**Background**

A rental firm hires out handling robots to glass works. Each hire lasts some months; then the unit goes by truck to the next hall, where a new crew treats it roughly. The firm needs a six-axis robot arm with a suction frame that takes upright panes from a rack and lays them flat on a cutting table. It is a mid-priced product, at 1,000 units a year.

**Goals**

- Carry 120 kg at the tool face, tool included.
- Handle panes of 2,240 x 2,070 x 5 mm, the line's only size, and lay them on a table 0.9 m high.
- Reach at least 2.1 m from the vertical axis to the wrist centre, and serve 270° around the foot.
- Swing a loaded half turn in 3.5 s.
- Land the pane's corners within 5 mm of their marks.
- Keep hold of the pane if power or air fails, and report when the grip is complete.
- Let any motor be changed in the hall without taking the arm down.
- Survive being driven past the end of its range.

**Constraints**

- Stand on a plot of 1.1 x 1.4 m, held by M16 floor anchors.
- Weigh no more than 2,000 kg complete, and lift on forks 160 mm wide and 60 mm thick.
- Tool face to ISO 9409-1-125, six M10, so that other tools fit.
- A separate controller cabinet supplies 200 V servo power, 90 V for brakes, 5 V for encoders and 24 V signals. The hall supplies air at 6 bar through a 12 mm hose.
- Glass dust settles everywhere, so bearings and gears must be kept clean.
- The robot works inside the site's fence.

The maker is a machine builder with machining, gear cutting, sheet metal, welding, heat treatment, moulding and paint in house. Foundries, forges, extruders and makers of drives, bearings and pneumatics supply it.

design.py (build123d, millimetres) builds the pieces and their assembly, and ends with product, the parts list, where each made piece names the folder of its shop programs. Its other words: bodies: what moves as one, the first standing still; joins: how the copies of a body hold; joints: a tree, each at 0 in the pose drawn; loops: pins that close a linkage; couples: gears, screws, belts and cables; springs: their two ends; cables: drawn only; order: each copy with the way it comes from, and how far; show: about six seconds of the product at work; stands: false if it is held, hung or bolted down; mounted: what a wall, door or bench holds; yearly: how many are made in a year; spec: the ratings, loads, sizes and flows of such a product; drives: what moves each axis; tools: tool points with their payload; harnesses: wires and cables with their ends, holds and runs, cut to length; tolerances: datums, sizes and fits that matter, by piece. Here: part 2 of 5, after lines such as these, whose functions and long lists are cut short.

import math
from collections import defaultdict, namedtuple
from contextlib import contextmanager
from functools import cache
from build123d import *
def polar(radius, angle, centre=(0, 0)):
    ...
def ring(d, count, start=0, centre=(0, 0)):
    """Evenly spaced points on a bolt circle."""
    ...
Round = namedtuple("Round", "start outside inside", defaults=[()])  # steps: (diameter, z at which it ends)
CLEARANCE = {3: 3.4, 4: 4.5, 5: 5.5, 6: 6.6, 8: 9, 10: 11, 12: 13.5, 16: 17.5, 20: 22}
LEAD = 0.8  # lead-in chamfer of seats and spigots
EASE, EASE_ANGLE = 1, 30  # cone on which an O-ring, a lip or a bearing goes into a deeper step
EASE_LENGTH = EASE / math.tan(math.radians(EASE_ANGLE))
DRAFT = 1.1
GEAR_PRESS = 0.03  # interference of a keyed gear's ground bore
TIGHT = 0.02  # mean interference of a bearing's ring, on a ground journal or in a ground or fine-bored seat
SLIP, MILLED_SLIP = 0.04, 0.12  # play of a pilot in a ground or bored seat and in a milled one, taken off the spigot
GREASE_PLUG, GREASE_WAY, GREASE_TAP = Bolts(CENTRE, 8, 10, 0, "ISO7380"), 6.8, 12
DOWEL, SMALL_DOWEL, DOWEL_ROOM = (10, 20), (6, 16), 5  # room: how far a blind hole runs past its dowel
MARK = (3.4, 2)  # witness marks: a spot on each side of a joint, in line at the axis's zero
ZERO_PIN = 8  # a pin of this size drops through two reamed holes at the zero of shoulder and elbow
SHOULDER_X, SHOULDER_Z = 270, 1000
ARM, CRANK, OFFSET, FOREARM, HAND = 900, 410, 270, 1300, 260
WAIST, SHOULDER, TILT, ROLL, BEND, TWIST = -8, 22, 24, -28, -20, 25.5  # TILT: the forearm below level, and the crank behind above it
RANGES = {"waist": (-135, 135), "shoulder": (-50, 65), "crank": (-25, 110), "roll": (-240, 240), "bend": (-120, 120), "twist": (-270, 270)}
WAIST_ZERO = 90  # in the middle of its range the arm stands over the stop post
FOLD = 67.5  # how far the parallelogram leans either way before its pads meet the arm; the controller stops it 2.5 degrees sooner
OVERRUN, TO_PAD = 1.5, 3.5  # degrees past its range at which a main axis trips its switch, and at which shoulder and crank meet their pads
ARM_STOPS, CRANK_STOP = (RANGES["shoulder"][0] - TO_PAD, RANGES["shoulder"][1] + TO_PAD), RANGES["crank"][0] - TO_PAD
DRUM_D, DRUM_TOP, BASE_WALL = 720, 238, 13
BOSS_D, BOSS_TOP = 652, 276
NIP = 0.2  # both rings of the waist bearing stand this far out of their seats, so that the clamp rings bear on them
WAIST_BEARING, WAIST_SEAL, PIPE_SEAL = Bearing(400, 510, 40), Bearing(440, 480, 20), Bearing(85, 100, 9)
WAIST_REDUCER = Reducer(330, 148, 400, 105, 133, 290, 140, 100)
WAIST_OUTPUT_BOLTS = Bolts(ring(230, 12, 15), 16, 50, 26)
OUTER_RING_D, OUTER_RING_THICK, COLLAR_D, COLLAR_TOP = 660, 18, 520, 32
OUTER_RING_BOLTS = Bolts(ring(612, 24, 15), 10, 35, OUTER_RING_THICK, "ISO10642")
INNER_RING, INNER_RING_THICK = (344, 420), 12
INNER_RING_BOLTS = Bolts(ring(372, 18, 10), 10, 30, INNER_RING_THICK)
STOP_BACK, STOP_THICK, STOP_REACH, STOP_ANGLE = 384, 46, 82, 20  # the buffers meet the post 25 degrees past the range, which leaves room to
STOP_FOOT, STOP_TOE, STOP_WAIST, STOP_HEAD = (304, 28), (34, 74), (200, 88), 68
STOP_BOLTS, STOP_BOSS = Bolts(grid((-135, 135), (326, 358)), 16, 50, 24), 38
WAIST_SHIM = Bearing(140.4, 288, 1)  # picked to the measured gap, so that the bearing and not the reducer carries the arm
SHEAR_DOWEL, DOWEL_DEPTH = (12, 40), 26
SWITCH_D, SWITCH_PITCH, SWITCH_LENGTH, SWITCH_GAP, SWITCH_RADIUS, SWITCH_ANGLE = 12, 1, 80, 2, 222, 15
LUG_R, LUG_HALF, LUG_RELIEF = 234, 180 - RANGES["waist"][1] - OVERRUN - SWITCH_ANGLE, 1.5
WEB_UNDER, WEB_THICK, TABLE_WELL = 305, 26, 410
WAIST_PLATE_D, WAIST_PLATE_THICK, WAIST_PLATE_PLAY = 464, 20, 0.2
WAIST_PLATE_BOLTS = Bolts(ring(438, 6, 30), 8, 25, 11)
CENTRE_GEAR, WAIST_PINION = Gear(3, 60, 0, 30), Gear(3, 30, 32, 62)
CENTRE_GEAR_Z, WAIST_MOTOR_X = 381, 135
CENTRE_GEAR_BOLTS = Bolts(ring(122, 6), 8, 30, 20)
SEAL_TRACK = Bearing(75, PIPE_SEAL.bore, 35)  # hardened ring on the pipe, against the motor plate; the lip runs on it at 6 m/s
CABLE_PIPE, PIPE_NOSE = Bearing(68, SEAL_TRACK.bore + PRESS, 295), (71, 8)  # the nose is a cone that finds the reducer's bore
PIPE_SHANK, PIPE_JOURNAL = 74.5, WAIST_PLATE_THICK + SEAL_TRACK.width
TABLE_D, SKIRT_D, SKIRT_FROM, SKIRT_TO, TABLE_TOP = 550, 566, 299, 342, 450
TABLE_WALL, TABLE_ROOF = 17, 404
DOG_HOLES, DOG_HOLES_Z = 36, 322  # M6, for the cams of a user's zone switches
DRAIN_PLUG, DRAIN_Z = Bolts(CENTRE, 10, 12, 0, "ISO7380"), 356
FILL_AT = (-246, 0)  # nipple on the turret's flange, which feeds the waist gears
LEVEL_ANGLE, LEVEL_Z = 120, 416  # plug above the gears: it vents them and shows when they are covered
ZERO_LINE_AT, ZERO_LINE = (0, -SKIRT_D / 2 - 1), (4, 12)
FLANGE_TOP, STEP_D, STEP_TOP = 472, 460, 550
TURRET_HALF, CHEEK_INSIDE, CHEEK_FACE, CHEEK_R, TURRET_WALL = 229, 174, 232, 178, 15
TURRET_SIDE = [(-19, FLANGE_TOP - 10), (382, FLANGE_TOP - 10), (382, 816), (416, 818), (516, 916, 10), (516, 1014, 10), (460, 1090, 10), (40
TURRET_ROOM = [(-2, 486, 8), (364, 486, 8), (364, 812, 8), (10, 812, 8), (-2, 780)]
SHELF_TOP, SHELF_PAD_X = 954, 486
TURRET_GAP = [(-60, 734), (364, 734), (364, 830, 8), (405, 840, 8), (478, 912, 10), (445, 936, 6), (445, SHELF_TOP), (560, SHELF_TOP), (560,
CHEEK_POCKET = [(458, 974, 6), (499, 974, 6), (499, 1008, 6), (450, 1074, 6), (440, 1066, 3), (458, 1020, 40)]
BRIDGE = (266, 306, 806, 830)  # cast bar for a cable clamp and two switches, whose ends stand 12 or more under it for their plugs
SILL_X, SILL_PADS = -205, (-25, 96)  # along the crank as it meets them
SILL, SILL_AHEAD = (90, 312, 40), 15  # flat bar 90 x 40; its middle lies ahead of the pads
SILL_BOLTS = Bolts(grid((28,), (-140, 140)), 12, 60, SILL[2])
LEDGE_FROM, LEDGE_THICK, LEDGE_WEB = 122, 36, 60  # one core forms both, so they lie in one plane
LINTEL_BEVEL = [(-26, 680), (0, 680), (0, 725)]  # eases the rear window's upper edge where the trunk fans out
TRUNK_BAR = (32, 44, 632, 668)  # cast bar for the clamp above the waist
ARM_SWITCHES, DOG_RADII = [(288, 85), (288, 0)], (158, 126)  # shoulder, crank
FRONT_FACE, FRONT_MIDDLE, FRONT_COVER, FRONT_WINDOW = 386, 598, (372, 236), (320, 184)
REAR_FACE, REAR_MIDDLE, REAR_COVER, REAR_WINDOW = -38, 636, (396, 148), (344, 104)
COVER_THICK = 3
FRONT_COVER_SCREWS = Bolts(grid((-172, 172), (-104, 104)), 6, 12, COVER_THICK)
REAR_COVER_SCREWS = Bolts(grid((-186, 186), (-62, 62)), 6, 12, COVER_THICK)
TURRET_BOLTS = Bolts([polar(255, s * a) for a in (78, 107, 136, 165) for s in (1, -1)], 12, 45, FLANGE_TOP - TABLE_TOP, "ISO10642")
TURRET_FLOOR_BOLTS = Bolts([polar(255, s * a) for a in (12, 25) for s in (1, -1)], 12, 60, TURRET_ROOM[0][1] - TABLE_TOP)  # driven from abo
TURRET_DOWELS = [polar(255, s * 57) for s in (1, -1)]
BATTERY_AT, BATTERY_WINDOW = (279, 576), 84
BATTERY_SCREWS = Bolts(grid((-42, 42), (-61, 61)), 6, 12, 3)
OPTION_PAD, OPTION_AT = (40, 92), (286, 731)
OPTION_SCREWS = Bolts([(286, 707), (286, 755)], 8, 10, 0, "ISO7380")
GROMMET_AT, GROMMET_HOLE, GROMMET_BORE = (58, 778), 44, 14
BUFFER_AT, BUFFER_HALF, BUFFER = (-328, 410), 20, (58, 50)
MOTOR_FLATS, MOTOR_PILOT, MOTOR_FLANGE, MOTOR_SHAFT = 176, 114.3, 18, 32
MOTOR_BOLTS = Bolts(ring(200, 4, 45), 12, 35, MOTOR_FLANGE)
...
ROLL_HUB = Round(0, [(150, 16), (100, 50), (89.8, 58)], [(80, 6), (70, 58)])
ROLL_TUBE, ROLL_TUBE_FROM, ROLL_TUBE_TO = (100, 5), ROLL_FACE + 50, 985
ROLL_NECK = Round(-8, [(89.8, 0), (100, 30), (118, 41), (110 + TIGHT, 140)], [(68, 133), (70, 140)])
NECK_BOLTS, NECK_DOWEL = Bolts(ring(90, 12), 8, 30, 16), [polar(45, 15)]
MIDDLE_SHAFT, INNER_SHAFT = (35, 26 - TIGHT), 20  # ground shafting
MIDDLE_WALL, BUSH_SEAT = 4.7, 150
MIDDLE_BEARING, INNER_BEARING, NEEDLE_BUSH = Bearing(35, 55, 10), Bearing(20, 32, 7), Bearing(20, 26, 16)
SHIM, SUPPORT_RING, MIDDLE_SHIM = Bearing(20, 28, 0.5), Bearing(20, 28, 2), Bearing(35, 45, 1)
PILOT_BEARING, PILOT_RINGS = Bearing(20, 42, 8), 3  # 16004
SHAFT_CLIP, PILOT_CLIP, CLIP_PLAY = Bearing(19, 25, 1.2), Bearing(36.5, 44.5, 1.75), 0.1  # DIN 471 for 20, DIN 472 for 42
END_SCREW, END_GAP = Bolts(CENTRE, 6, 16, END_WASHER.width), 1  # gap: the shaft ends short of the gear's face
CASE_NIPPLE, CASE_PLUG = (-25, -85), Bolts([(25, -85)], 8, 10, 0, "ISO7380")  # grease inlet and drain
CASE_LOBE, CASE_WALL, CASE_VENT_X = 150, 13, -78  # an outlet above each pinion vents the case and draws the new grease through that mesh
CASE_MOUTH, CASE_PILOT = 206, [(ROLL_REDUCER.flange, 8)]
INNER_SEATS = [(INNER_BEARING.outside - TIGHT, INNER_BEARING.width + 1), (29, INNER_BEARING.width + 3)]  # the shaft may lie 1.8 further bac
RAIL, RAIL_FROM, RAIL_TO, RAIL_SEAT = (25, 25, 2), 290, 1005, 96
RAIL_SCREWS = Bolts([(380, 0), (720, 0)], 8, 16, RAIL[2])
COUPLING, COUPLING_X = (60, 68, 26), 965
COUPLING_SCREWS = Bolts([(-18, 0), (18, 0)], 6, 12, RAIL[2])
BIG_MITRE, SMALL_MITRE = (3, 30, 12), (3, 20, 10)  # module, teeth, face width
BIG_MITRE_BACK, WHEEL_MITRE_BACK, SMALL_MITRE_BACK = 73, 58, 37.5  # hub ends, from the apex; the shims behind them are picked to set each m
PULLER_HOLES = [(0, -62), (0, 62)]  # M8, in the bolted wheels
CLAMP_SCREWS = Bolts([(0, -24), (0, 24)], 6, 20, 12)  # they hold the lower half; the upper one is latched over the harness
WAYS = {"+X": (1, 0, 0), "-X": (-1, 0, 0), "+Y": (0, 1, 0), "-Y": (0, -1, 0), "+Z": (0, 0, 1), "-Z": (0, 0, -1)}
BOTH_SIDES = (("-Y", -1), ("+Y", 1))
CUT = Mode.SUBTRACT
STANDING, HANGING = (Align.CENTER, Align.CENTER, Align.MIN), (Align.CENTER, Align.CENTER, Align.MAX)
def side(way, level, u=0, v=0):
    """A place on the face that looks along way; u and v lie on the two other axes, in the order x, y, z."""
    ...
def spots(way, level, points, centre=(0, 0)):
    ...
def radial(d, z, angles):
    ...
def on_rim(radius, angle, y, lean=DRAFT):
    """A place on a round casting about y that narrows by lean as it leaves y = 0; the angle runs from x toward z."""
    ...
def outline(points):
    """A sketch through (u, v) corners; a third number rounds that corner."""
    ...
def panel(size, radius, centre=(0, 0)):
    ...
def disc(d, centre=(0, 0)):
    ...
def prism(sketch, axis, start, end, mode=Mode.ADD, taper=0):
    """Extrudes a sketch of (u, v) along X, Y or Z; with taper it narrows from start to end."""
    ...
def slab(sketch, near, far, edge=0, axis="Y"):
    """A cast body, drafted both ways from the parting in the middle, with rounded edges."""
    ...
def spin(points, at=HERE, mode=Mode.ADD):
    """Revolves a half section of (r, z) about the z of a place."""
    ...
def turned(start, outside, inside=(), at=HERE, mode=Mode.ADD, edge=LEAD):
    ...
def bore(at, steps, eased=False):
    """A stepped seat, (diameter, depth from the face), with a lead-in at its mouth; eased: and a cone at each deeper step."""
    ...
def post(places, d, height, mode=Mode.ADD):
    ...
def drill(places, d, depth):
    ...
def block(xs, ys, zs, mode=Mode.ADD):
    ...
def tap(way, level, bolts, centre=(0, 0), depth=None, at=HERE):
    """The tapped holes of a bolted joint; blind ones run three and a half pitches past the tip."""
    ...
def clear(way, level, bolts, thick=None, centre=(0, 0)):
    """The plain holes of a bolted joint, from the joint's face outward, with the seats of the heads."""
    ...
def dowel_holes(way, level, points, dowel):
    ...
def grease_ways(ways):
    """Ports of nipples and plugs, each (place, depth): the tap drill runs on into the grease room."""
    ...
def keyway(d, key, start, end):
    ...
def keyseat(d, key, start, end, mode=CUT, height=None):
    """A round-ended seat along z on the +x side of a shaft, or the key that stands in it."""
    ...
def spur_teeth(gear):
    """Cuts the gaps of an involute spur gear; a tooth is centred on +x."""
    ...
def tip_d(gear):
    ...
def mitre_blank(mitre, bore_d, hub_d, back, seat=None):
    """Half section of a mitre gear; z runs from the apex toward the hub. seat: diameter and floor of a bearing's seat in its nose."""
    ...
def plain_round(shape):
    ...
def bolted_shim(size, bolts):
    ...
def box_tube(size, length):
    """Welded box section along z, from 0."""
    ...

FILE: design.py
# ================================================================ waist
@cache
def outer_ring_skin():
    with BuildPart() as skin:
        spin([(0, 0), (OUTER_RING_D / 2, 0), (OUTER_RING_D / 2 - 1, OUTER_RING_THICK, 3), (COLLAR_D / 2 + 1, OUTER_RING_THICK, 3), (COLLAR_D / 2, COLLAR_TOP, 3), (0, COLLAR_TOP)])
    return skin.part


def make_outer_clamp_ring():
    with BuildPart() as piece:
        add(outer_ring_skin())
        bore(side("+Z", COLLAR_TOP), [(WAIST_SEAL.outside, COLLAR_TOP)])
        clear("+Z", 0, OUTER_RING_BOLTS, OUTER_RING_THICK)
    return piece.part


def make_inner_clamp_ring():
    """Clamps the bearing's inner ring; its lug trips the waist switches, and is relieved under the outer ring."""
    with BuildPart() as piece:
        with BuildSketch():
            Circle(LUG_R)
            add(outline([(0, 0), polar(300, 180 - LUG_HALF), polar(300, 180 + LUG_HALF)]), mode=Mode.INTERSECT)
            Circle(INNER_RING[1] / 2)
            Circle(INNER_RING[0] / 2, mode=CUT)
        extrude(amount=INNER_RING_THICK)
        turned(0, [(2 * LUG_R + 2, LUG_RELIEF)], [(INNER_RING[1] + 2, LUG_RELIEF)], mode=CUT, edge=0)
        clear("+Z", 0, INNER_RING_BOLTS)
    return piece.part


STOP_HEAD_Z = BUFFER_AT[1] - DRUM_TOP


def stop_width(y):
    """The flanks of the head lie square to the buffers as these meet them."""
    return 2 * ((STOP_BACK + y) * math.sin(math.radians(STOP_ANGLE)) - BUFFER_HALF - BUFFER[1]) / math.cos(math.radians(STOP_ANGLE))


@cache
def waist_stop_skin():
    """A post whose back lies at y = 0; its head reaches over the clamp ring, its toes round the base's boss."""
    (foot, rise), (toe, toe_reach) = STOP_FOOT, STOP_TOE
    under, draft = -4, 2 * math.tan(math.radians(DRAFT))  # the sole is cast deeper, and faced
    half = [(foot / 2, under), (foot / 2, rise), (STOP_WAIST[0] / 2, rise, 10), (STOP_WAIST[1] / 2, STOP_HEAD_Z - STOP_HEAD / 2), (STOP_WAIST[1] / 2, STOP_HEAD_Z)]
    with BuildPart() as skin:
        slab(outline(half + [(-u, *rest) for u, *rest in half[::-1]]), STOP_THICK, 0)
        for s in (1, -1):
            slab(outline([(s * foot / 2, under), (s * foot / 2, rise), (s * (foot / 2 - toe), rise), (s * (foot / 2 - toe), under)]), toe_reach, 0)
        loft([side("-Y", y, 0, STOP_HEAD_Z) * panel((stop_width(y), STOP_HEAD + y * draft), 4) for y in (0, -STOP_REACH)], ruled=True)
    return skin.part


def make_waist_stop():
    with BuildPart() as piece:
        add(waist_stop_skin())
        split(bisect_by=Plane.XY)
        clear("+Z", 0, STOP_BOLTS, STOP_FOOT[1], (0, -STOP_BACK))
    return piece.part


def make_waist_shim():
    return bolted_shim(WAIST_SHIM, WAIST_OUTPUT_BOLTS)


def on_table(angle, z):
    """On the turntable's drafted wall."""
    return Rot(0, 0, angle) * Pos(TABLE_D / 2, 0, TABLE_TOP) * Rot(0, -math.degrees(math.atan2(2.5, TABLE_TOP - SKIRT_TO - 4)), 0) * side("+X", 0, 0, z - TABLE_TOP)


BEARING_UNDER, GROOVE_TOP = BOSS_TOP - WAIST_BEARING.width, BOSS_TOP + COLLAR_TOP + 6
SPIGOT_UNDER = BEARING_UNDER + NIP
TABLE_SPIGOTS = [(WAIST_BEARING.bore + TIGHT, WAIST_BEARING.width - NIP), (WAIST_SEAL.bore, SKIRT_FROM - SPIGOT_UNDER - 0.5), (WAIST_SEAL.bore + 1, GROOVE_TOP - 4 - SPIGOT_UNDER)]
DRAIN_PORT, LEVEL_WAY = on_table(0, DRAIN_Z), [(on_table(LEVEL_ANGLE, LEVEL_Z), 74)]
LUG_TURN = Rot(0, 0, -WAIST_ZERO)
# The bearing centres the table, so the web clears the reducer's spigot.
TABLE_POCKET = [(INNER_RING[0], WEB_UNDER + WAIST_SHIM.width - SPIGOT_UNDER), (WAIST_REDUCER.spigot + 1, WEB_UNDER + WEB_THICK - SPIGOT_UNDER)]


@cache
def turntable_skin():
    neck, skirt, table = WAIST_SEAL.bore / 2 + 3, SKIRT_D / 2, TABLE_D / 2
    with BuildPart() as skin:
        spin([(0, SPIGOT_UNDER), (neck - 20, SPIGOT_UNDER), (neck - 19, BOSS_TOP - 4), (neck, BOSS_TOP - 4), (neck + 1, GROOVE_TOP, 3), (skirt - 15, GROOVE_TOP, 3), (skirt - 14, SKIRT_FROM),
              (skirt, SKIRT_FROM), (skirt - 1, SKIRT_TO, 3), (table + 2.5, SKIRT_TO + 4, 3), (table, TABLE_TOP), (0, TABLE_TOP)])
        lug = [(-table + 5, 370), (BUFFER_AT[0] - 34, 380, 10), (BUFFER_AT[0] - 32, TABLE_TOP - 6, 10), (-table + 5, TABLE_TOP - 6)]
        prism(outline(lug), "Y", -BUFFER_HALF, BUFFER_HALF)
    return skin.part


@cache
def turntable_room():
    floor, wall, mouth = WEB_UNDER + WEB_THICK, TABLE_D / 2 - TABLE_WALL, TABLE_WELL / 2
    with BuildPart() as room:
        spin([(0, floor), (mouth, floor), (wall, floor + 8, 12), (wall, TABLE_ROOF, 12), (mouth, TABLE_ROOF, 6), (mouth, TABLE_TOP + 10), (0, TABLE_TOP + 10)])
    return room.part


def make_turntable():
    with BuildPart() as piece:
        add(turntable_skin())
        add(turntable_room(), mode=CUT)
        for d, height in TABLE_SPIGOTS:
            turned(SPIGOT_UNDER, [(WAIST_SEAL.bore + 20, SPIGOT_UNDER + height)], [(d, SPIGOT_UNDER + height)], mode=CUT, edge=0)
        chamfer(piece.faces().sort_by(Axis.Z)[0].outer_wire().edges(), LEAD)
        track = WAIST_SEAL.bore / 2
        spin([(track - 2 * EASE, BOSS_TOP - EASE_LENGTH), (track + EASE, BOSS_TOP - EASE_LENGTH), (track + EASE, BOSS_TOP + 2 * EASE_LENGTH)], mode=CUT)
        bore(side("-Z", SPIGOT_UNDER), TABLE_POCKET)
        bore(side("+Z", TABLE_TOP), [(WAIST_PLATE_D, WAIST_PLATE_THICK)])
        tap("-Z", SPIGOT_UNDER, INNER_RING_BOLTS, at=LUG_TURN)
        dowel_holes("+Z", TABLE_TOP, TURRET_DOWELS, SHEAR_DOWEL)
        tap("+Z", TABLE_TOP, TURRET_BOLTS)
        tap("+Z", TABLE_TOP, TURRET_FLOOR_BOLTS)
        tap("+Z", TABLE_TOP - WAIST_PLATE_THICK, WAIST_PLATE_BOLTS)
        clear("+Z", WEB_UNDER, WAIST_OUTPUT_BOLTS)
        drill([side("-Y", -BUFFER_HALF, *BUFFER_AT)], 12, 2 * BUFFER_HALF)
        drill(radial(SKIRT_D, DOG_HOLES_Z, range(0, 360, 360 // DOG_HOLES)), 6, 14)
        tap("+Z", 0, DRAIN_PLUG, depth=2 * TABLE_WALL, at=DRAIN_PORT)
        drill([side("+Z", TABLE_TOP, *FILL_AT)], CLEARANCE[6], TABLE_TOP - TABLE_ROOF + 2)
        grease_ways(LEVEL_WAY)
        post([side("+Z", SKIRT_FROM, *ZERO_LINE_AT)], *ZERO_LINE, CUT)
    return piece.part


def make_waist_motor_plate():
    with BuildPart() as piece:
        Cylinder((WAIST_PLATE_D - WAIST_PLATE_PLAY) / 2, WAIST_PLATE_THICK, align=STANDING)
        bore(side("+Z", WAIST_PLATE_THICK), [(SEAL_TRACK.bore, WAIST_PLATE_THICK)])
        bore(side("+Z", WAIST_PLATE_THICK, WAIST_MOTOR_X), [(MOTOR_PILOT, WAIST_PLATE_THICK)])
        tap("+Z", WAIST_PLATE_THICK, MOTOR_BOLTS, (WAIST_MOTOR_X, 0), WAIST_PLATE_THICK)
        clear("+Z", 0, WAIST_PLATE_BOLTS, WAIST_PLATE_THICK)
    return piece.part


def pipe_section(stock=0):
    inside, outside, length = CABLE_PIPE.bore / 2, CABLE_PIPE.outside / 2 + stock, CABLE_PIPE.width
    shank = [(PIPE_NOSE[0] / 2, 0), (PIPE_SHANK / 2, PIPE_NOSE[1]), (PIPE_SHANK / 2, length - PIPE_JOURNAL - EASE)]
    return [(inside, 0), *shank, (outside, length - PIPE_JOURNAL), (outside, length - LEAD), (outside - LEAD, length), (inside + LEAD, length), (inside, length - LEAD)]


def make_cable_pipe():
    with BuildPart() as piece:
        spin(pipe_section())
    return piece.part


def wheel(gear, bore_d, bolts=None):
    """A plain spur wheel, bolted to a flange, or else keyed and pressed on its shaft."""
    with BuildPart() as piece:
        turned(0, [(tip_d(gear), gear.end)], [(bore_d if bolts else bore_d - GEAR_PRESS, gear.end)], edge=0.5)
        spur_teeth(gear)
        if bolts:
            clear("+Z", 0, bolts, gear.end)
            drill(spots("+Z", gear.end, PULLER_HOLES), 8, gear.end)
        else:
            keyway(bore_d, SMALL_KEY, 0, gear.end)
    return piece.part


def pinion_shape(gear):
    """z runs from the motor shaft's shoulder; teeth that overhang the shaft have a recess for the nut."""
    outside, inside = [(PINION_HUB, gear.start), (tip_d(gear), gear.end)], [(MOTOR_SHAFT, PINION_LENGTH)]
    return Round(0, outside + [(PINION_HUB, PINION_LENGTH)] * (gear.end < PINION_LENGTH), inside + [(PINION_HUB, gear.end)] * (gear.end > PINION_LENGTH))


def pinion(gear):
    with BuildPart() as piece:
        turned(*pinion_shape(gear), edge=0.5)
        spur_teeth(gear)
        keyway(MOTOR_SHAFT, MOTOR_KEY, 0, PINION_LENGTH)
    return piece.part


def make_centre_gear():
    return wheel(CENTRE_GEAR, PIPE_SEAL.outside, CENTRE_GEAR_BOLTS)


def make_waist_pinion():
    return pinion(WAIST_PINION)


# ================================================================ turret
SHOULDER_AT, LOW_PIVOT_AT = (SHOULDER_X, SHOULDER_Z), (SHOULDER_X, SHOULDER_Z + LOW_PIVOT)
TURRET_ZERO_AT = (SHOULDER_X + SHOULDER_ZERO_AT[0], SHOULDER_Z + SHOULDER_ZERO_AT[1])
ON_SILL = Pos(SHOULDER_X, 0, SHOULDER_Z) * Rot(0, CRANK_STOP, 0) * Pos(SILL_X, 0, NECK_UNDER - STOP_PAD[2])
ON_LEDGES = ON_SILL * Pos(SILL_AHEAD, 0, -SILL[2])


def wedge(low, high, reach):
    """Trims a body whose flat faces lie along the draw, so that they lean in from the parting at y = 0."""
    lean = reach * math.tan(math.radians(DRAFT))
    prism(outline([(-reach, low), (reach, low), (reach, high - lean / 2), (0, high + lean / 2), (-reach, high - lean / 2)]), "X", -reach, reach, Mode.INTERSECT)


@cache
def turret_skin():
    with BuildSketch() as profile:
        add(outline(TURRET_SIDE))
        add(disc(2 * CHEEK_R + 8, SHOULDER_AT))
    with BuildSketch() as boss:
        add(disc(2 * CHEEK_R + 2, SHOULDER_AT))
        add(outline([(SHOULDER_X - 62, SHOULDER_Z + 150), (SHOULDER_X + 62, SHOULDER_Z + 150), (SHOULDER_X + 30, LOW_PIVOT_AT[1] + 38, 30), (SHOULDER_X - 30, LOW_PIVOT_AT[1] + 38, 30)]))
    with BuildPart() as step:
        post([Pos(0, 0, TABLE_TOP)], STEP_D - 4, 120)
        wedge(TABLE_TOP, STEP_TOP, STEP_D / 2)
    with BuildPart() as skin:
        slab(profile.sketch, TURRET_HALF, TURRET_HALF, 5)
        slab(boss.sketch, CHEEK_FACE, CHEEK_FACE)
        post([Pos(0, 0, TABLE_TOP)], TABLE_D, FLANGE_TOP - TABLE_TOP)
        add(step.part)
        prism(panel(FRONT_COVER, 10, (0, FRONT_MIDDLE)), "X", FRONT_FACE - 20, FRONT_FACE)
        prism(panel((REAR_COVER[0], REAR_COVER[1] + 20), 10, (0, REAR_MIDDLE - 10)), "X", 0, REAR_FACE)
        for size, centre in (((112, 146), BATTERY_AT), (OPTION_PAD, OPTION_AT)):
            prism(panel(size, 8, centre), "Y", -TURRET_HALF, -CHEEK_FACE, taper=10)
    return skin.part


def sill_ledges():
    """Each hangs on its cheek by a web."""
    half = [(LEDGE_FROM, 0), (CHEEK_INSIDE + 4, 0, 6), (CHEEK_INSIDE + 4, LEDGE_WEB), (TURRET_HALF, LEDGE_WEB), (TURRET_HALF, -LEDGE_THICK), (LEDGE_FROM, -LEDGE_THICK, 12)]
    with BuildPart() as ledges:
        for s in (1, -1):
            prism(outline([(s * y, *rest) for y, *rest in half]), "X", -SILL[0] / 2, SILL[0] / 2)
    return ledges.part


@cache
def turret_room():
    inside = TURRET_HALF - TURRET_WALL
    with BuildPart() as room:
        prism(outline(TURRET_ROOM), "Y", -inside, inside)
        prism(outline(TURRET_GAP), "Y", -CHEEK_INSIDE, CHEEK_INSIDE)
        prism(outline(CHEEK_POCKET), "Y", -CHEEK_INSIDE - 30, CHEEK_INSIDE + 30)
        post([Pos(0, 0, TABLE_TOP - 20)], STEP_D - 36, STEP_TOP - TABLE_TOP + 2)
        prism(panel((232, 190), 20, (114, 0)), "Z", TABLE_TOP - 20, 500)  # lets the waist motor through
        prism(panel((70, 100), 20, (9, 0)), "Z", 500, REAR_MIDDLE)  # way for the cables along the waist axis
        prism(outline(LINTEL_BEVEL), "Y", -50, 50)
        prism(panel(FRONT_WINDOW, 20, (0, FRONT_MIDDLE)), "X", 340, FRONT_FACE + 20)
        prism(panel(REAR_WINDOW, 20, (0, REAR_MIDDLE)), "X", 20, REAR_FACE - 20)
        for bar in (BRIDGE, TRUNK_BAR):
            block(bar[:2], (-TURRET_HALF, TURRET_HALF), bar[2:], CUT)
        add(ON_LEDGES * sill_ledges(), mode=CUT)
    return room.part


BRIDGE_CLAMP = side("-X", BRIDGE[0], -85, sum(BRIDGE[2:]) / 2) * Rot(0, 0, 90)
TRUNK_CLAMP = side("-X", TRUNK_BAR[0], 0, sum(TRUNK_BAR[2:]) / 2) * Rot(0, 0, -90)
SHELF_PAD = Pos(SHELF_PAD_X, 0, SHELF_TOP) * Rot(0, 0, 90)
REAR_PADS = [Pos(-SILL_AHEAD, y, SILL[2]) * Rot(0, 0, 90) for y in SILL_PADS]


def make_turret():
    with BuildPart() as piece:
        add(turret_skin())
        add(turret_room(), mode=CUT)
        for way, s in BOTH_SIDES:
            bore(side(way, s * CHEEK_FACE, *SHOULDER_AT), [(SHOULDER_REDUCER.body, CHEEK_FACE - CHEEK_INSIDE)])
            bore(side(way, s * CHEEK_FACE, *LOW_PIVOT_AT), [(PIVOT_SEAT, CHEEK_FACE - CHEEK_INSIDE)])
            tap(way, s * CHEEK_FACE, SHOULDER_CASE_BOLTS, SHOULDER_AT)
            tap(way, s * CHEEK_FACE, PLATE_BOLTS, SHOULDER_AT)
            drill([side(way, s * TURRET_HALF, *GROMMET_AT)], GROMMET_HOLE, TURRET_WALL)
        prism(panel((BATTERY_WINDOW, BATTERY_WINDOW), 12, BATTERY_AT), "Y", -CHEEK_FACE, TURRET_WALL - TURRET_HALF, CUT)
        tap("-Y", -CHEEK_FACE, BATTERY_SCREWS, BATTERY_AT)
        tap("-Y", -CHEEK_FACE, OPTION_SCREWS, depth=CHEEK_FACE - TURRET_HALF + TURRET_WALL)
        tap("+X", FRONT_FACE, FRONT_COVER_SCREWS, (0, FRONT_MIDDLE))
        tap("-X", REAR_FACE, REAR_COVER_SCREWS, (0, REAR_MIDDLE))
        tap("+Z", 0, STOP_PAD_SCREWS, at=SHELF_PAD)
        tap("+Z", 0, SILL_BOLTS, at=ON_LEDGES)
        tap("+Z", 0, CLAMP_SCREWS, at=BRIDGE_CLAMP)
        tap("+Z", 0, CLAMP_SCREWS, depth=TRUNK_BAR[1] - TRUNK_BAR[0], at=TRUNK_CLAMP)
        tap("+Z", FLANGE_TOP, GREASE_PLUG, FILL_AT, FLANGE_TOP - TABLE_TOP)
        dowel_holes("-Z", TABLE_TOP, TURRET_DOWELS, SHEAR_DOWEL)
        drill([side("+Y", CHEEK_FACE, *TURRET_ZERO_AT)], ZERO_PIN, CHEEK_FACE - CHEEK_INSIDE)
        drill(spots("+Z", BRIDGE[3], ARM_SWITCHES), SWITCH_D, BRIDGE[3] - BRIDGE[2])
        clear("+Z", TABLE_TOP, TURRET_BOLTS)
        clear("+Z", TABLE_TOP, TURRET_FLOOR_BOLTS)
    return piece.part


def make_stop_sill():
    with BuildPart() as piece:
        Box(*SILL, align=STANDING)
        clear("+Z", 0, SILL_BOLTS)
        for at in REAR_PADS:
            tap("+Z", 0, STOP_PAD_SCREWS, at=at)
    return piece.part


def make_turret_front_cover():
    with BuildPart() as piece:
        extrude(panel(FRONT_COVER, 10), COVER_THICK)
        clear("+Z", 0, FRONT_COVER_SCREWS)
    return piece.part


def make_turret_rear_cover():
    with BuildPart() as piece:
        extrude(panel(REAR_COVER, 10), COVER_THICK)
        clear("+Z", 0, REAR_COVER_SCREWS)
    return piece.part


PLATE_RIM = CHEEK_FACE + 1
PLATE_SEATS = [(SHOULDER_REDUCER.flange, HUB_FACE + SHOULDER_REDUCER.height - PLATE_RIM), (SHOULDER_REDUCER.output + 10, HUB_FACE + SHOULDER_REDUCER.height + 6 - PLATE_RIM), (MOTOR_PILOT, MOTOR_FACE - PLATE_RIM)]


@cache
def shoulder_plate_skin():
    top, pad = PLATE_TOP - PLATE_RIM, MOTOR_FACE - PLATE_RIM
    with BuildPart() as skin:
        spin([(0, 0), (PLATE_D / 2, 0), (PLATE_D / 2 - 0.6, top - 20), (PLATE_D / 2 - 3, top - 19), (PLATE_D / 2 - 3.5, top, 3), (PLATE_PAD / 2, top, 3), (PLATE_PAD / 2 - 3, pad), (0, pad)])
    return skin.part


def make_shoulder_motor_plate():
    seat = PLATE_BOLTS._replace(grip=PLATE_BOLTS.grip - 1)
    with BuildPart() as piece:
        add(shoulder_plate_skin())
        bore(side("-Z", 0), PLATE_SEATS)
        bore(side("+Z", MOTOR_FACE - PLATE_RIM), [(MOTOR_PILOT, MOTOR_SHOULDER)])
        clear("+Z", 0, seat, PLATE_TOP - PLATE_RIM)
        tap("+Z", MOTOR_FACE - PLATE_RIM, MOTOR_BOLTS, depth=PLATE_SEATS[2][1] - PLATE_SEATS[1][1])
        drill(spots("+Z", MOTOR_FACE - PLATE_RIM, [PLATE_NIPPLE, PLATE_PLUG]), GREASE_PLUG.m, 26)
        drill(spots("+Z", PLATE_TOP - PLATE_RIM, PLATE_PULLERS), 8, 16)
    return piece.part


# ================================================================ lower arm
HUB_SEATS = [(SLEEVE_SEAL.outside, HUB_FACE - CRANK_SEAT - 2 * CRANK_BEARING.width - CRANK_SHIM.width), (CRANK_BEARING.outside - TIGHT, HUB_FACE - CRANK_SEAT), (SPACER_SEAL.outside, HUB_FACE - HUB_SLOT[1])]
HUB_CREST, FORK_CREST = HUB_R + 2, FORK_R + 3.5  # radii at the parting
HUB_GREASE = [(on_rim(HUB_CREST, HUB_GREASE_ANGLE, y), depth) for y, depth in ((HUB_NIPPLE_Y, 60), (HUB_PLUG_Y, 24))]

FORK_GREASE = [(Pos(0, 0, ARM) * on_rim(FORK_CREST, FORK_NIPPLE_ANGLE, s * FORK_NIPPLE_Y), 60) for s in (1, -1)]
FORK_ZERO_AT = (ELBOW_ZERO_AT[0], ARM + ELBOW_ZERO_AT[1])
ARM_CLAMP_SEATS = [side("+X", ARM_ROOM[0][0], 0, z) * Rot(0, 0, 90) for z in ARM_CLAMPS]
FORK_SEATS = [(152, 18), (80, FORK_FACE - FORK_INSIDE)]
BAND_MIDDLE = (BAND_FROM + BAND_TO) / 2


def dog(radius, limit):
    """A cam whose crest comes over its switch when the link has overrun that limit."""
    aim = limit + math.copysign(OVERRUN + 3, limit) - 90 + math.degrees(math.asin((ARM_SWITCHES[0][0] - SHOULDER_X) / radius))
    return outline([polar(radius - 35, aim - 12), (*polar(radius, aim - 3), 3), (*polar(radius, aim + 3), 3), polar(radius - 35, aim + 12)])


def on_stop_face(z):
    """A corner of the face that lies flat on the shelf's pad."""
    lean = math.radians(ARM_STOPS[1])
    return (SHOULDER_Z - SHELF_TOP - STOP_PAD[2] + z * math.cos(lean)) / math.sin(lean), z


@cache
def arm_skin():
    tip, tip_depth, root, root_depth = ARM_HEEL
    heel = outline([(root + 15, NECK_UNDER), (tip, NECK_UNDER, 5), (tip, NECK_UNDER + tip_depth, 10), (root, NECK_UNDER + root_depth)])
    with BuildPart() as skin:
        slab(outline(ARM_SIDE), ARM_HALF, ARM_HALF, 12)
        slab(disc(2 * HUB_CREST), HUB_FACE, HUB_FACE)
        slab(disc(2 * FORK_CREST, (0, ARM)), FORK_FACE, FORK_FACE)
        slab(Pos(0, HIGH_PIVOT) * outline(BRACKET_SIDE), BRACKET_FACE, BRACKET_FACE)
        slab(outline([(70, 134), on_stop_face(134), (*on_stop_face(215), 4), (84, 232), (70, 232)]), 102, 102)
        slab(Rot(0, 0, ARM_STOPS[0] - CRANK_STOP) * heel, 0, ARM_HALF)
        for centre in ARM_BOSSES:
            prism(disc(ARM_BOSS_D, centre), "X", 70, ARM_BOSS_FACE)
        prism(panel((2 * BAND_HALF, BAND_TO - BAND_FROM), 8, (0, BAND_MIDDLE)), "X", 70, BAND_FACE)
        for limit in RANGES["shoulder"]:
            slab(dog(DOG_RADII[0], limit), 0, 100)
    return skin.part


@cache
def arm_room():
    inside = ARM_HALF - ARM_WALL
    with BuildSketch() as slot:
        Circle(HUB_INSIDE)
        add(outline([(0, 0), (180, -16), (180, -180), (-260, -180), (-260, HUB_SLOT_TOP), (-40, HUB_SLOT_TOP), (66, 180), (66, 100)]))
    with BuildPart() as room:
        prism(slot.sketch, "Y", *HUB_SLOT)
        fillet(room.edges().filter_by(Axis.X).group_by(Axis.Z)[-1], HUB_SLOT_R)
        prism(outline(ARM_ROOM), "Y", -inside, inside)
        prism(outline(FORK_GAP), "Y", -FORK_INSIDE, FORK_INSIDE)
        prism(panel((50, 130), 24, (41, 0)), "Z", 720, FORK_FLOOR + 5)
        prism(panel(ARM_WINDOW, ARM_WINDOW_R, (0, sum(ARM_CLAMPS) / 2)), "X", 50, BAND_FACE + 20)
    return room.part


def make_lower_arm():
    with BuildPart() as piece:
        add(arm_skin())
        add(arm_room(), mode=CUT)
        bore(side("+Y", HUB_FACE), HUB_SEATS, eased=True)
        tap("+Y", HUB_FACE - HUB_SEATS[0][1], RETAINER_BOLTS)
        bore(side("-Y", -HUB_FACE), [(SHOULDER_REDUCER.spigot, HUB_FACE + HUB_SLOT[0])])
        tap("-Y", -HUB_FACE, SHOULDER_OUTPUT_BOLTS, depth=HUB_FACE + HUB_SLOT[0])
        for way, s in BOTH_SIDES:
            bore(side(way, s * FORK_FACE, 0, ARM), FORK_SEATS, eased=True)
            tap(way, s * (FORK_FACE - FORK_SEATS[0][1]), STUB_BOLTS, (0, ARM))
            tap(way, s * FORK_FACE, ELBOW_COVER_SCREWS, (0, ARM))
            tap(way, s * BRACKET_FACE, BRACKET_BOLTS, (0, HIGH_PIVOT))
        tap("+X", BAND_FACE, ARM_COVER_SCREWS)
        for at in ARM_CLAMP_SEATS:
            tap("+Z", 0, CLAMP_SCREWS, depth=ARM_ROOM[0][0] - ARM_BACK, at=at)
        drill(spots("+X", ARM_BOSS_FACE, ARM_BOSSES), 10, 12)
        grease_ways(HUB_GREASE + FORK_GREASE)
        drill([side("+Y", ARM_HALF, *SHOULDER_ZERO_AT)], ZERO_PIN, ARM_WALL)
        drill([side("+Y", FORK_FACE, *FORK_ZERO_AT)], ZERO_PIN, FORK_FACE - FORK_INSIDE)
    return piece.part


def make_arm_cover():
    with BuildPart() as piece:
        extrude(panel((2 * BAND_HALF, BAND_TO - BAND_FROM), 8), COVER_THICK)
        clear("+Z", 0, ARM_COVER_SCREWS, centre=(0, -BAND_MIDDLE))
    return piece.part


# ================================================================ crank, counterweight and link rod
CRANK_PAD = Pos(CRANK_PAD_AT[0], -98, CRANK_PAD_AT[1]) * Rot(0, 90 - FOLD, 0) * Pos(0, 0, -4) * Rot(0, 0, 90)


def pin_seats():
    """The stepped hole for a rod pin, which screws into the near cheek from the far side."""
    bore(side("+Y", CLEVIS_FAR, -CRANK), PIN_SEATS)
    drill([side("+Y", CLEVIS_FAR - PIN_SEATS[1][1], -CRANK)], ROD_PIN.outside[0][0], PIN_TAP)


@cache
def crank_skin():
    with BuildPart() as skin:
        slab(disc(210), CRANK_HALF, CRANK_HALF)
        slab(outline(CRANK_NECK), CRANK_HALF - 3, CRANK_HALF - 3, 6)
        slab(outline(CRANK_BODY), BODY_FACE, 0, 1.5)
        slab(outline(CRANK_CHEEK), 0, CLEVIS_FAR)
        slab(outline([(-285, 22), (-317, 36), (-400, 0), (-390, CLEVIS_UNDER, 20), (-300, -50, 20)]), CLEVIS_FAR, 0, 5)
        for limit in RANGES["crank"]:
            slab(dog(DOG_RADII[1], limit), 16, 16)
    return skin.part


@cache
def crank_room():
    with BuildPart() as room:
        prism(outline([(-200, 40), (-200, 220), (-780, 220), (-780, -130), (-470, -130), (-470, -52), (-385, -52, 20), (-350, -22, 20)]), "Y", -CLEVIS_GAP, CLEVIS_GAP)
    return room.part


def make_crank():
    with BuildPart() as piece:
        add(crank_skin())
        add(crank_room(), mode=CUT)
        bore(side("+Y", CRANK_HALF), [(70, 2 * CRANK_HALF)])
        tap("+Y", CRANK_HALF, SLEEVE_BOLTS)
        drill(spots("+Y", CRANK_HALF, SLEEVE_DOWELS), SHEAR_DOWEL[0], 2 * CRANK_HALF)
        pin_seats()
        clear("+Y", -BODY_FACE, WEIGHT_BOLTS, BODY_FACE - CLEVIS_GAP)
        with Locations(CRANK_PAD):
            Box(*CRANK_PAD_SEAT, 10, align=STANDING, mode=CUT)
        tap("+Z", 0, STOP_PAD_SCREWS, at=CRANK_PAD)
    return piece.part


@cache
def counterweight_skin():
    with BuildPart() as skin:
        slab(outline(WEIGHT_SIDE), WEIGHT_FACE - BODY_FACE, 0, 2.5)
    return skin.part


def make_counterweight():
    with BuildPart() as piece:
        add(counterweight_skin())
        tap("+Y", 0, WEIGHT_BOLTS)
        drill([WEIGHT_EYE], 12, 26)
    return piece.part


def make_crank_sleeve():
    with BuildPart() as piece:
        turned(*CRANK_SLEEVE)
        clear("+Z", 0, SLEEVE_BOLTS, SLEEVE_LENGTH)
        drill(spots("-Z", 0, SLEEVE_DOWELS), SHEAR_DOWEL[0], DOWEL_DEPTH)
        tap("+Z", SLEEVE_LENGTH, SHOULDER_OUTPUT_BOLTS, depth=SLEEVE_LENGTH - CRANK_SLEEVE.outside[-2][1])
    return piece.part


def make_sleeve_shim():
    return bolted_shim(SLEEVE_SHIM, SHOULDER_OUTPUT_BOLTS)


def make_crank_spacer():
    return plain_round(CRANK_SPACER)


def make_bearing_retainer():
    with BuildPart() as piece:
        turned(0, [(RETAINER[1], RETAINER_THICK)], [(RETAINER[0], RETAINER_THICK)], edge=0)
        clear("+Z", 0, RETAINER_BOLTS)
    return piece.part


def make_link_tube():
    with BuildPart() as piece:
        box_tube(ROD_TUBE, ARM - 2 * ROD_NECK)
        drill([side("+Y", ROD_TUBE[1] / 2, 0, 40)], 3.4, ROD_TUBE[2])  # vent for welding
    return piece.part


def eye(d, width, neck, length):
    """A round eye about z with a flat-ended shank along +x."""
    with BuildSketch() as profile:
        Circle(d / 2)
        Rectangle(length, neck, align=(Align.MIN, Align.CENTER))
        if neck < d:
            fillet(profile.vertices().filter_by(lambda v: 1 < v.X < length - 1 and abs(v.Y) > 1), 30)
    prism(profile.sketch, "Z", -width / 2, width / 2)


def make_link_eye():
    with BuildPart() as piece:
        eye(ROD_EYE_D, ROD_EYE_WIDTH, ROD_TUBE[0], ROD_NECK)
        bore(side("+Z", ROD_EYE_WIDTH / 2), EYE_SEATS)
        post([Pos(0, 0, ROD_BEARING.width / 2)], CIRCLIP.outside, CIRCLIP_GROOVE, CUT)
    return piece.part


def make_rod_pin():
    with BuildPart() as piece:
        turned(*ROD_PIN)
        for s in (1, -1):
            block((s * ROD_PIN_FLATS[0] / 2, s * 30), (-30, 30), (ROD_PIN_FLATS[1], 100), CUT)
    return piece.part


def make_rod_spacer():
    return plain_round(ROD_SPACER)


def rubber_pad(size, screws, sleeve):
    with BuildPart() as piece:
        extrude(panel(size[:2], 4), size[2], taper=2)
        clear("+Z", 0, screws, size[2])
        post(spots("+Z", 0, screws.points), sleeve.outside - 0.4, sleeve.width, CUT)
    return piece.part


def make_stop_pad():
    return rubber_pad(STOP_PAD, STOP_PAD_SCREWS, PAD_SLEEVE)


def make_small_stop_pad():
    return rubber_pad(SMALL_PAD, SMALL_PAD_SCREWS, SMALL_PAD_SLEEVE)


# ================================================================ balancers
@cache
def balancer_bracket_skin():
    with BuildPart() as skin:
        slab(outline(BRACKET_SIDE), 0, BRACKET_THICK, 3, "Z")
        prism(disc(55), "Z", BRACKET_THICK, CHEEK_FACE - BRACKET_FACE, taper=3)
    return skin.part


def make_balancer_bracket():
    with BuildPart() as piece:
        add(balancer_bracket_skin())
        bore(side("+Z", CHEEK_FACE - BRACKET_FACE), [(PIVOT_SEAT, CHEEK_FACE - BRACKET_FACE)])
        clear("+Z", 0, BRACKET_BOLTS, BRACKET_THICK)
    return piece.part


def make_pivot_pin():
    with BuildPart() as piece:
        turned(*PIVOT_PIN)
        tap("+Z", PIVOT_PIN.outside[-1][1], PIVOT_SCREW)
    return piece.part


def make_pivot_cap():
    with BuildPart() as piece:
        turned(*PIVOT_CAP)
        clear("+Z", 0, PIVOT_SCREW)
    return piece.part


def make_thrust_ring():
    with BuildPart() as piece:
        turned(*THRUST_RING, edge=0)
        chamfer(piece.faces().sort_by(Axis.Z)[0].outer_wire().edges(), 0.4)
    return piece.part


def make_balancer_eye():
    with BuildPart() as piece:
        eye(EYE_D, EYE_WIDTH, EYE_D, -CAN_TOP)
        bore(side("+Z", EYE_WIDTH / 2), EYE_SEAT)
        drill([side("+X", -CAN_TOP)], EYE_BOLT.m, EYE_TAP)
    return piece.part


def make_balancer_head():
    with BuildPart() as piece:
        turned(*BALANCER_HEAD)
        clear("+Z", 0, CAN_SCREWS)
    return piece.part


def make_balancer_tube():
    with BuildPart() as piece:
        turned(*BALANCER_TUBE)
        tap("+Z", CAN_LENGTH, CAN_SCREWS)
    return piece.part


def make_balancer_foot():
    with BuildPart() as piece:
        turned(*BALANCER_FOOT)
        drill([Pos(42, 0, CAN_LID + 4)], 4.5, CAN_LID + 4)  # breather
    return piece.part


def make_guide_bush():
    return plain_round(GUIDE_BUSH)


def make_spring_disc():
    return plain_round(SPRING_DISC)


def make_balancer_rod():
    return plain_round(BALANCER_ROD)


def pivot_span(lean):
    """Distance between a balancer's pivots when the arm leans by that angle."""
    return math.sqrt(HIGH_PIVOT**2 + LOW_PIVOT**2 - 2 * HIGH_PIVOT * LOW_PIVOT * math.cos(math.radians(lean)))


CAN_UNDER = CAN_TOP - 2 * CAN_LID - CAN_LENGTH
ROD_START = -pivot_span(SHOULDER) - CAN_TOP
DISC_Z = ROD_START + BALANCER_ROD.outside[2][1] - SPRING_DISC.start
SPRING_FROM, SPRING_TO = CAN_UNDER + CAN_LID + 4, DISC_Z + SPRING_DISC.outside[0][1]


def make_balancer_spring():
    with BuildPart() as piece:
        turned(0, [(SPRING_D, SPRING_TO - SPRING_FROM)], [(SPRING_D - 2 * SPRING_WIRE, SPRING_TO - SPRING_FROM)], edge=0)
    return piece.part


# ================================================================ elbow
ROLL_AT = (0, OFFSET)
ELBOW_SEATS = [(ELBOW_SEAL.outside, 12), (ELBOW_BEARING.outside - TIGHT, 12 + ELBOW_BEARING.width), (END_CAP[0], ELBOW_HALF - ELBOW_INSIDE)]
ROLL_SEATS = [(ROLL_REDUCER.flange + 2, ROLL_FACE - ROLL_REDUCER.flange_from), (ROLL_REDUCER.body, 42)]
BARREL_WALL = 30
BARREL_LEAN = math.degrees(math.atan2(BARREL[0] - BARREL[1], 2 * (BARREL_END - CASE_FLANGE)))
ROLL_PORT_X = ROLL_FACE - ROLL_REDUCER.port
ROLL_OUTLET = (side("+Z", OFFSET + BARREL[0] / 2 - (ROLL_PORT_X - CASE_FLANGE) * math.tan(math.radians(BARREL_LEAN)), ROLL_PORT_X), 42)  # the gear case's grease leaves here through the roll reducer
ELBOW_OUTLETS = [(on_rim(ELBOW_BOSS_R, ELBOW_OUTLET_ANGLE, s * ELBOW_OUTLET_Y, 0), 46) for s in (1, -1)]


@cache
def elbow_skin():
    with BuildSketch() as profile:
        add(outline(ELBOW_SIDE))
        Circle(ELBOW_BOSS_R)
    with BuildPart() as skin:
        spin([(0, 0), (CASE_FLANGE_D / 2, 0), (CASE_FLANGE_D / 2, CASE_FLANGE, 2), (BARREL[0] / 2, CASE_FLANGE, 3), (BARREL[1] / 2, BARREL_END), (0, BARREL_END)], side("+X", 0, *ROLL_AT))
        slab(profile.sketch, ELBOW_HALF, ELBOW_HALF)
        block((ELBOW_BACK, ELBOW_BACK + 10), (-ELBOW_HALF, ELBOW_HALF), (-49, 95))
    return skin.part


@cache
def elbow_room():
    with BuildPart() as room:
        spin([(0, ROLL_SEATS[1][1]), (BARREL[0] / 2 - 12, ROLL_SEATS[1][1], 8), (BARREL[1] / 2 - 9, BARREL_END - BARREL_WALL, 8), (0, BARREL_END - BARREL_WALL)], side("+X", 0, *ROLL_AT))
        prism(outline(ELBOW_GAP), "Y", -ELBOW_INSIDE, ELBOW_INSIDE)
    return room.part


def make_elbow_housing():
    with BuildPart() as piece:
        add(elbow_skin())
        add(elbow_room(), mode=CUT)
        for way, s in BOTH_SIDES:
            bore(side(way, s * ELBOW_HALF), ELBOW_SEATS, eased=True)
        bore(side("-X", 0, *ROLL_AT), ROLL_SEATS, eased=True)
        bore(side("+X", BARREL_END, *ROLL_AT), [(FOREARM_PILOT, BARREL_WALL)])
        tap("-X", ROLL_SEATS[0][1], ROLL_CASE_BOLTS, ROLL_AT)
        tap("+X", BARREL_END, FOREARM_BOLTS, ROLL_AT)
        tap("-X", ELBOW_BACK, LEVER_BOLTS)
        dowel_holes("-X", ELBOW_BACK, LEVER_DOWELS, DOWEL)
        tap("-Y", -ELBOW_HALF, ELBOW_BLANKS)
        grease_ways([ROLL_OUTLET, *ELBOW_OUTLETS])
        drill([side("+Y", ELBOW_HALF, *ELBOW_ZERO_AT)], ZERO_PIN, 2 * ZERO_PIN)
        clear("+X", 0, CASE_BOLTS, centre=ROLL_AT)
    return piece.part


STUB_WAYS = [(side("-Z", ELBOW_STUB.start), FORK_NIPPLE_Y - ELBOW_STUB.start + 5), (side("+X", STUB_GROOVE[0] / 2, 0, FORK_NIPPLE_Y), STUB_GROOVE[0] / 2 - 1)]


def make_elbow_stub():
    with BuildPart() as piece:
        turned(*ELBOW_STUB)
        clear("+Z", STUB_FLANGE, STUB_BOLTS, 18)
        post(spots("+Z", STUB_FLANGE, STUB_JACKS), 8, 18, CUT)
        for at, depth in STUB_WAYS:
            with Locations(at):
                Cylinder(GREASE_WAY / 2, depth, align=HANGING, mode=CUT)
            with Locations(at * Pos(0, 0, -depth)):
                Cone(0, GREASE_WAY / 2, 0.3 * GREASE_WAY, align=HANGING, mode=CUT)
    return piece.part


def make_elbow_cover():
    with BuildPart() as piece:
        extrude(disc(ELBOW_COVER_D), ELBOW_COVER_THICK)
        clear("+Z", 0, ELBOW_COVER_SCREWS)
    return piece.part


LEVER_UNDER = LEVER_SIDE[0][1]
LEVER_CLAMP = Pos(LEVER_CLAMP_X, 0, LEVER_TOP)


@cache
def lever_skin():
    with BuildPart() as skin:
        slab(outline(LEVER_SIDE), CLEVIS_FAR - 2, CLEVIS_FAR - 2, 5)
        slab(outline(LEVER_END), CLEVIS_NEAR, CLEVIS_FAR, 3)
        prism(panel((2 * ELBOW_HALF, 118), 14, (0, 10)), "X", ELBOW_BACK, ELBOW_BACK - LEVER_FLANGE)
        prism(panel((40, 76), 5, (LEVER_CLAMP_X, 0)), "Z", 60, LEVER_TOP)
        prism(panel((SMALL_PAD[0] + 4, 2 * CLEVIS_FAR - 5), 2, (LEVER_PADS[0][0], 0)), "Z", LEVER_UNDER + 10, LEVER_UNDER)
    return skin.part


@cache
def lever_room():
    with BuildPart() as room:
        prism(panel(LEVER_TUNNEL, 10, (0, 10)), "X", ELBOW_BACK + 20, -338)
        prism(outline([(-190, -31), (-190, 51), (-350, 51), (-350, 100), (-480, 100), (-480, -80), (-205, -80), (-205, -31)]), "Y", -CLEVIS_GAP, CLEVIS_GAP)
    return room.part


def make_elbow_lever():
    with BuildPart() as piece:
        add(lever_skin())
        add(lever_room(), mode=CUT)
        pin_seats()
        clear("-X", ELBOW_BACK, LEVER_BOLTS)
        dowel_holes("+X", ELBOW_BACK, LEVER_DOWELS, DOWEL)
        tap("+Z", 0, CLAMP_SCREWS, at=LEVER_CLAMP)
        tap("-Y", -CLEVIS_NEAR, VALVE_BRACKET_SCREWS)
        for centre in LEVER_PADS:
            tap("-Z", LEVER_UNDER, SMALL_PAD_SCREWS, centre)
    return piece.part


def make_valve_bracket():
    with BuildPart() as piece:
        with BuildSketch():
            add(outline(VALVE_BRACKET))
            with Locations((-486, 22)):
                SlotOverall(52, 34, rotation=80, mode=CUT)
            with Locations((-484, -66), (-527, -78)):
                RectangleRounded(26, 42, 3, mode=CUT)
            with Locations((-552, 58), (-548, 18), (-544, -22), (-461, -93), (-512, -110)):
                SlotOverall(20, 12, rotation=14, mode=CUT)
        extrude(amount=VALVE_BRACKET_THICK)
        clear("+Z", 0, VALVE_BRACKET_SCREWS)
        clear("+Z", 0, VALVE_SCREWS)
    return piece.part


def round_tube(size, length):
    with BuildPart() as piece:
        turned(0, [(size[0], length)], [(size[0] - 2 * size[1], length)], edge=0)
    return piece.part


def make_support_rod():
    return round_tube(SUPPORT_ROD, SUPPORT_TO - SUPPORT_FROM)


# ================================================================ gear case and forearm
CASE_FLOOR = WRIST_MOTOR_X + MOTOR_PLATE
WRIST_MOTOR_BOLTS = MOTOR_BOLTS._replace(points=ring(200, 4))
CASE_VENTS = [(side("+Z", z + CASE_LOBE / 2, CASE_VENT_X, y), CASE_WALL + 3) for y, z in WRIST_MOTORS.values()]


def lobes(middle, lobe):
    with BuildSketch() as plan:
        Circle(middle / 2)
        for y, z in WRIST_MOTORS.values():
            with Locations((y / 2, z / 2)):
                SlotCenterToCenter(WRIST_CENTRES, lobe, rotation=90 if z else 0)
    return plan.sketch


@cache
def gear_case_skin():
    with BuildPart() as skin:
        prism(lobes(250, CASE_LOBE), "X", CASE_FLOOR, -39)
        fillet(skin.faces().sort_by(Axis.X)[-1].edges(), 7)
        prism(lobes(254, 72), "X", CASE_FLOOR, -18)
        prism(outline(CASE_PLATE), "X", WRIST_MOTOR_X, CASE_FLOOR)
        prism(disc(CASE_FLANGE_D), "X", -18, 0)
    return skin.part


@cache
def gear_case_room():
    with BuildPart() as room:
        prism(lobes(CASE_MOUTH, CASE_LOBE - 2 * CASE_WALL), "X", CASE_FLOOR, -49)
        prism(disc(CASE_MOUTH), "X", -49, 20)
    return room.part


def make_gear_case():
    with BuildPart() as piece:
        add(gear_case_skin())
        add(gear_case_room(), mode=CUT)
        bore(side("+X", 0), CASE_PILOT)
        bore(side("+X", CASE_FLOOR), INNER_SEATS)
        tap("+X", 0, CASE_BOLTS, depth=18)
        drill(spots("-X", WRIST_MOTOR_X, [CASE_NIPPLE, *CASE_PLUG.points]), CASE_PLUG.m, MOTOR_PLATE)
        grease_ways(CASE_VENTS)
        for centre in WRIST_MOTORS.values():
            bore(side("-X", WRIST_MOTOR_X, *centre), [(MOTOR_PILOT, MOTOR_PLATE)])
            tap("-X", WRIST_MOTOR_X, WRIST_MOTOR_BOLTS, centre, MOTOR_PLATE)
    return piece.part


def make_roll_pinion():
    return pinion(WRIST_PINIONS["roll"])


def make_bend_pinion():
    return pinion(WRIST_PINIONS["bend"])


def make_twist_pinion():
    return pinion(WRIST_PINIONS["twist"])


def make_roll_wheel():
    return wheel(WRIST_WHEEL, MIDDLE_BEARING.outside - TIGHT, ROLL_WHEEL_BOLTS)


def make_bend_wheel():
    return wheel(WRIST_WHEEL, MIDDLE_SHAFT[0])


def make_twist_wheel():
    return wheel(WRIST_WHEEL, INNER_SHAFT)


NOSE_SEAT = [(NOSE_BEARING.outside - TIGHT, NOSE_BEARING.width + NOSE_SEAL.width + 1)]


@cache
def forearm_skin():
    r, flange = TUBE_D / 2, BARREL_END + FOREARM_FLANGE
    with BuildPart() as skin:
        spin([(0, BARREL_END), (BARREL[1] / 2, BARREL_END), (BARREL[1] / 2, flange, 2), (r, flange, 10), (r, 955), (r + 3, 962), (r + 3, FOREARM_END - 14), (r + 5, FOREARM_END - 10), (r + 5, FOREARM_END), (0, FOREARM_END)], side("+X", 0))
        with BuildPart(mode=Mode.PRIVATE) as flat:  # flats for the name plates and the hose rail
            loft([Pos(0, 0, 46) * panel((760, 136), 67, (612, 0)), Pos(0, 0, r + 2) * panel((640, 76), 37, (590, 0))], ruled=True)
        with BuildPart(mode=Mode.PRIVATE) as gusset:
            prism(outline([(flange - 1, r - 5), (flange - 1, 122), (flange + 5, 122), (flange + 70, r - 5)]), "Y", -6, 6)
        with Locations(*[Rot(turn, 0, 0) for turn in (0, 90, 270)]):
            add(flat.part)
        with Locations(*[Rot(turn, 0, 0) for turn in (30, 90, 150, 210, 270, 330)]):
            add(gusset.part)
        for centre in RAIL_SCREWS.points:
            prism(disc(34, centre), "Z", r - 4, RAIL_SEAT, taper=10)
    return skin.part


@cache
def forearm_room():
    r = TUBE_D / 2 - TUBE_WALL
    with BuildPart() as room:
        spin([(0, BARREL_END - 20), (r, BARREL_END - 20), (r, FOREARM_END - 70), (64, FOREARM_END - 45), (64, FOREARM_END + 20), (0, FOREARM_END + 20)], side("+X", 0))
    return room.part


def make_forearm():
    with BuildPart() as piece:
        add(forearm_skin())
        turned(-FOREARM_SPIGOT, [(FOREARM_PILOT - MILLED_SLIP, 4)], at=side("+X", BARREL_END))
        add(forearm_room(), mode=CUT)
        bore(side("+X", FOREARM_END), NOSE_SEAT)
        clear("+X", BARREL_END, FOREARM_BOLTS)
        tap("+Z", RAIL_SEAT, RAIL_SCREWS)
        drill([side("-Y", -TUBE_D / 2 - 5, FOREARM_END - 5)], *MARK)
    return piece.part


def make_hose_rail():
    with BuildPart() as piece:
        box_tube(RAIL, RAIL_TO - RAIL_FROM)
        for (way, s), screws, middle, access in zip(BOTH_SIDES, (COUPLING_SCREWS, RAIL_SCREWS), (COUPLING_X, 0), (11, 13.5)):
            mouths = [side(way, s * RAIL[1] / 2, 0, middle + x - RAIL_FROM) for x, _ in screws.points]
            drill(mouths, access, RAIL[2])  # the heads pass this wall and bear on the other
            drill(mouths, CLEARANCE[screws.m], RAIL[1])
    return piece.part


def make_roll_hub():
    with BuildPart() as piece:
        turned(*ROLL_HUB)
        clear("+Z", 0, ROLL_OUTPUT_BOLTS)
    return piece.part


def make_roll_tube():
    return round_tube(ROLL_TUBE, ROLL_TUBE_TO - ROLL_TUBE_FROM)


def make_roll_neck():
    with BuildPart() as piece:
        turned(*ROLL_NECK)
        tap("+Z", ROLL_NECK.outside[-1][1], NECK_BOLTS)
        dowel_holes("+Z", ROLL_NECK.outside[-1][1], NECK_DOWEL, SMALL_DOWEL)
    return piece.part

WHEEL_X = {axis: WRIST_MOTOR_X + MOTOR_SHOULDER + gear.start for axis, gear in WRIST_PINIONS.items()}
TWIST_MITRE = (SMALL_MITRE, 20, 36, SMALL_MITRE_BACK - SHIM.width)
MITRE_FACE = mitre_blank(*TWIST_MITRE)[0][1]  # this and the next two are measured back from the wrist centre
PILOT_FROM = SMALL_MITRE_BACK + PILOT_RINGS * SUPPORT_RING.width
PILOT_TO = PILOT_FROM + PILOT_BEARING.width
MIDDLE_FROM, MIDDLE_TO = WHEEL_X["bend"], FOREARM - PILOT_TO - 2.5
INNER_FROM, INNER_TO = CASE_FLOOR - INNER_SEATS[0][1], FOREARM - round(MITRE_FACE) - END_GAP
KEY_LENGTH, SHORT_KEY = 12, 10
MIDDLE_KEYS = (2, FOREARM - BIG_MITRE_BACK + 3 - MIDDLE_FROM)
INNER_KEYS = {WHEEL_X["twist"] + 1 - INNER_FROM: KEY_LENGTH, INNER_TO - INNER_FROM - SHORT_KEY - 1: SHORT_KEY}
# Circlips on both sides of the twist wheel and behind the pilot bearing: the face that each bears on, and the side of it on which it lies
INNER_CLIPS = [(x - INNER_FROM, way) for x, way in ((WHEEL_X["twist"], "-Z"), (WHEEL_X["twist"] + WRIST_WHEEL.end, "+Z"), (FOREARM - PILOT_TO, "-Z"))]
INNER_GROOVES = [sorted((z, z + WAYS[way][2] * (SHAFT_CLIP.width + CLIP_PLAY))) for z, way in INNER_CLIPS]
CROSS_KEYS = (25, 110)


def make_middle_shaft():
    (d, seat), length = MIDDLE_SHAFT, MIDDLE_TO - MIDDLE_FROM
    with BuildPart() as piece:
        turned(0, [(d, length)], [(seat, BUSH_SEAT), (d - 2 * MIDDLE_WALL, length - BUSH_SEAT), (seat, length)], edge=0.5)
        for z in MIDDLE_KEYS:
            keyseat(MIDDLE_SHAFT[0], SMALL_KEY, z, z + KEY_LENGTH)
    return piece.part
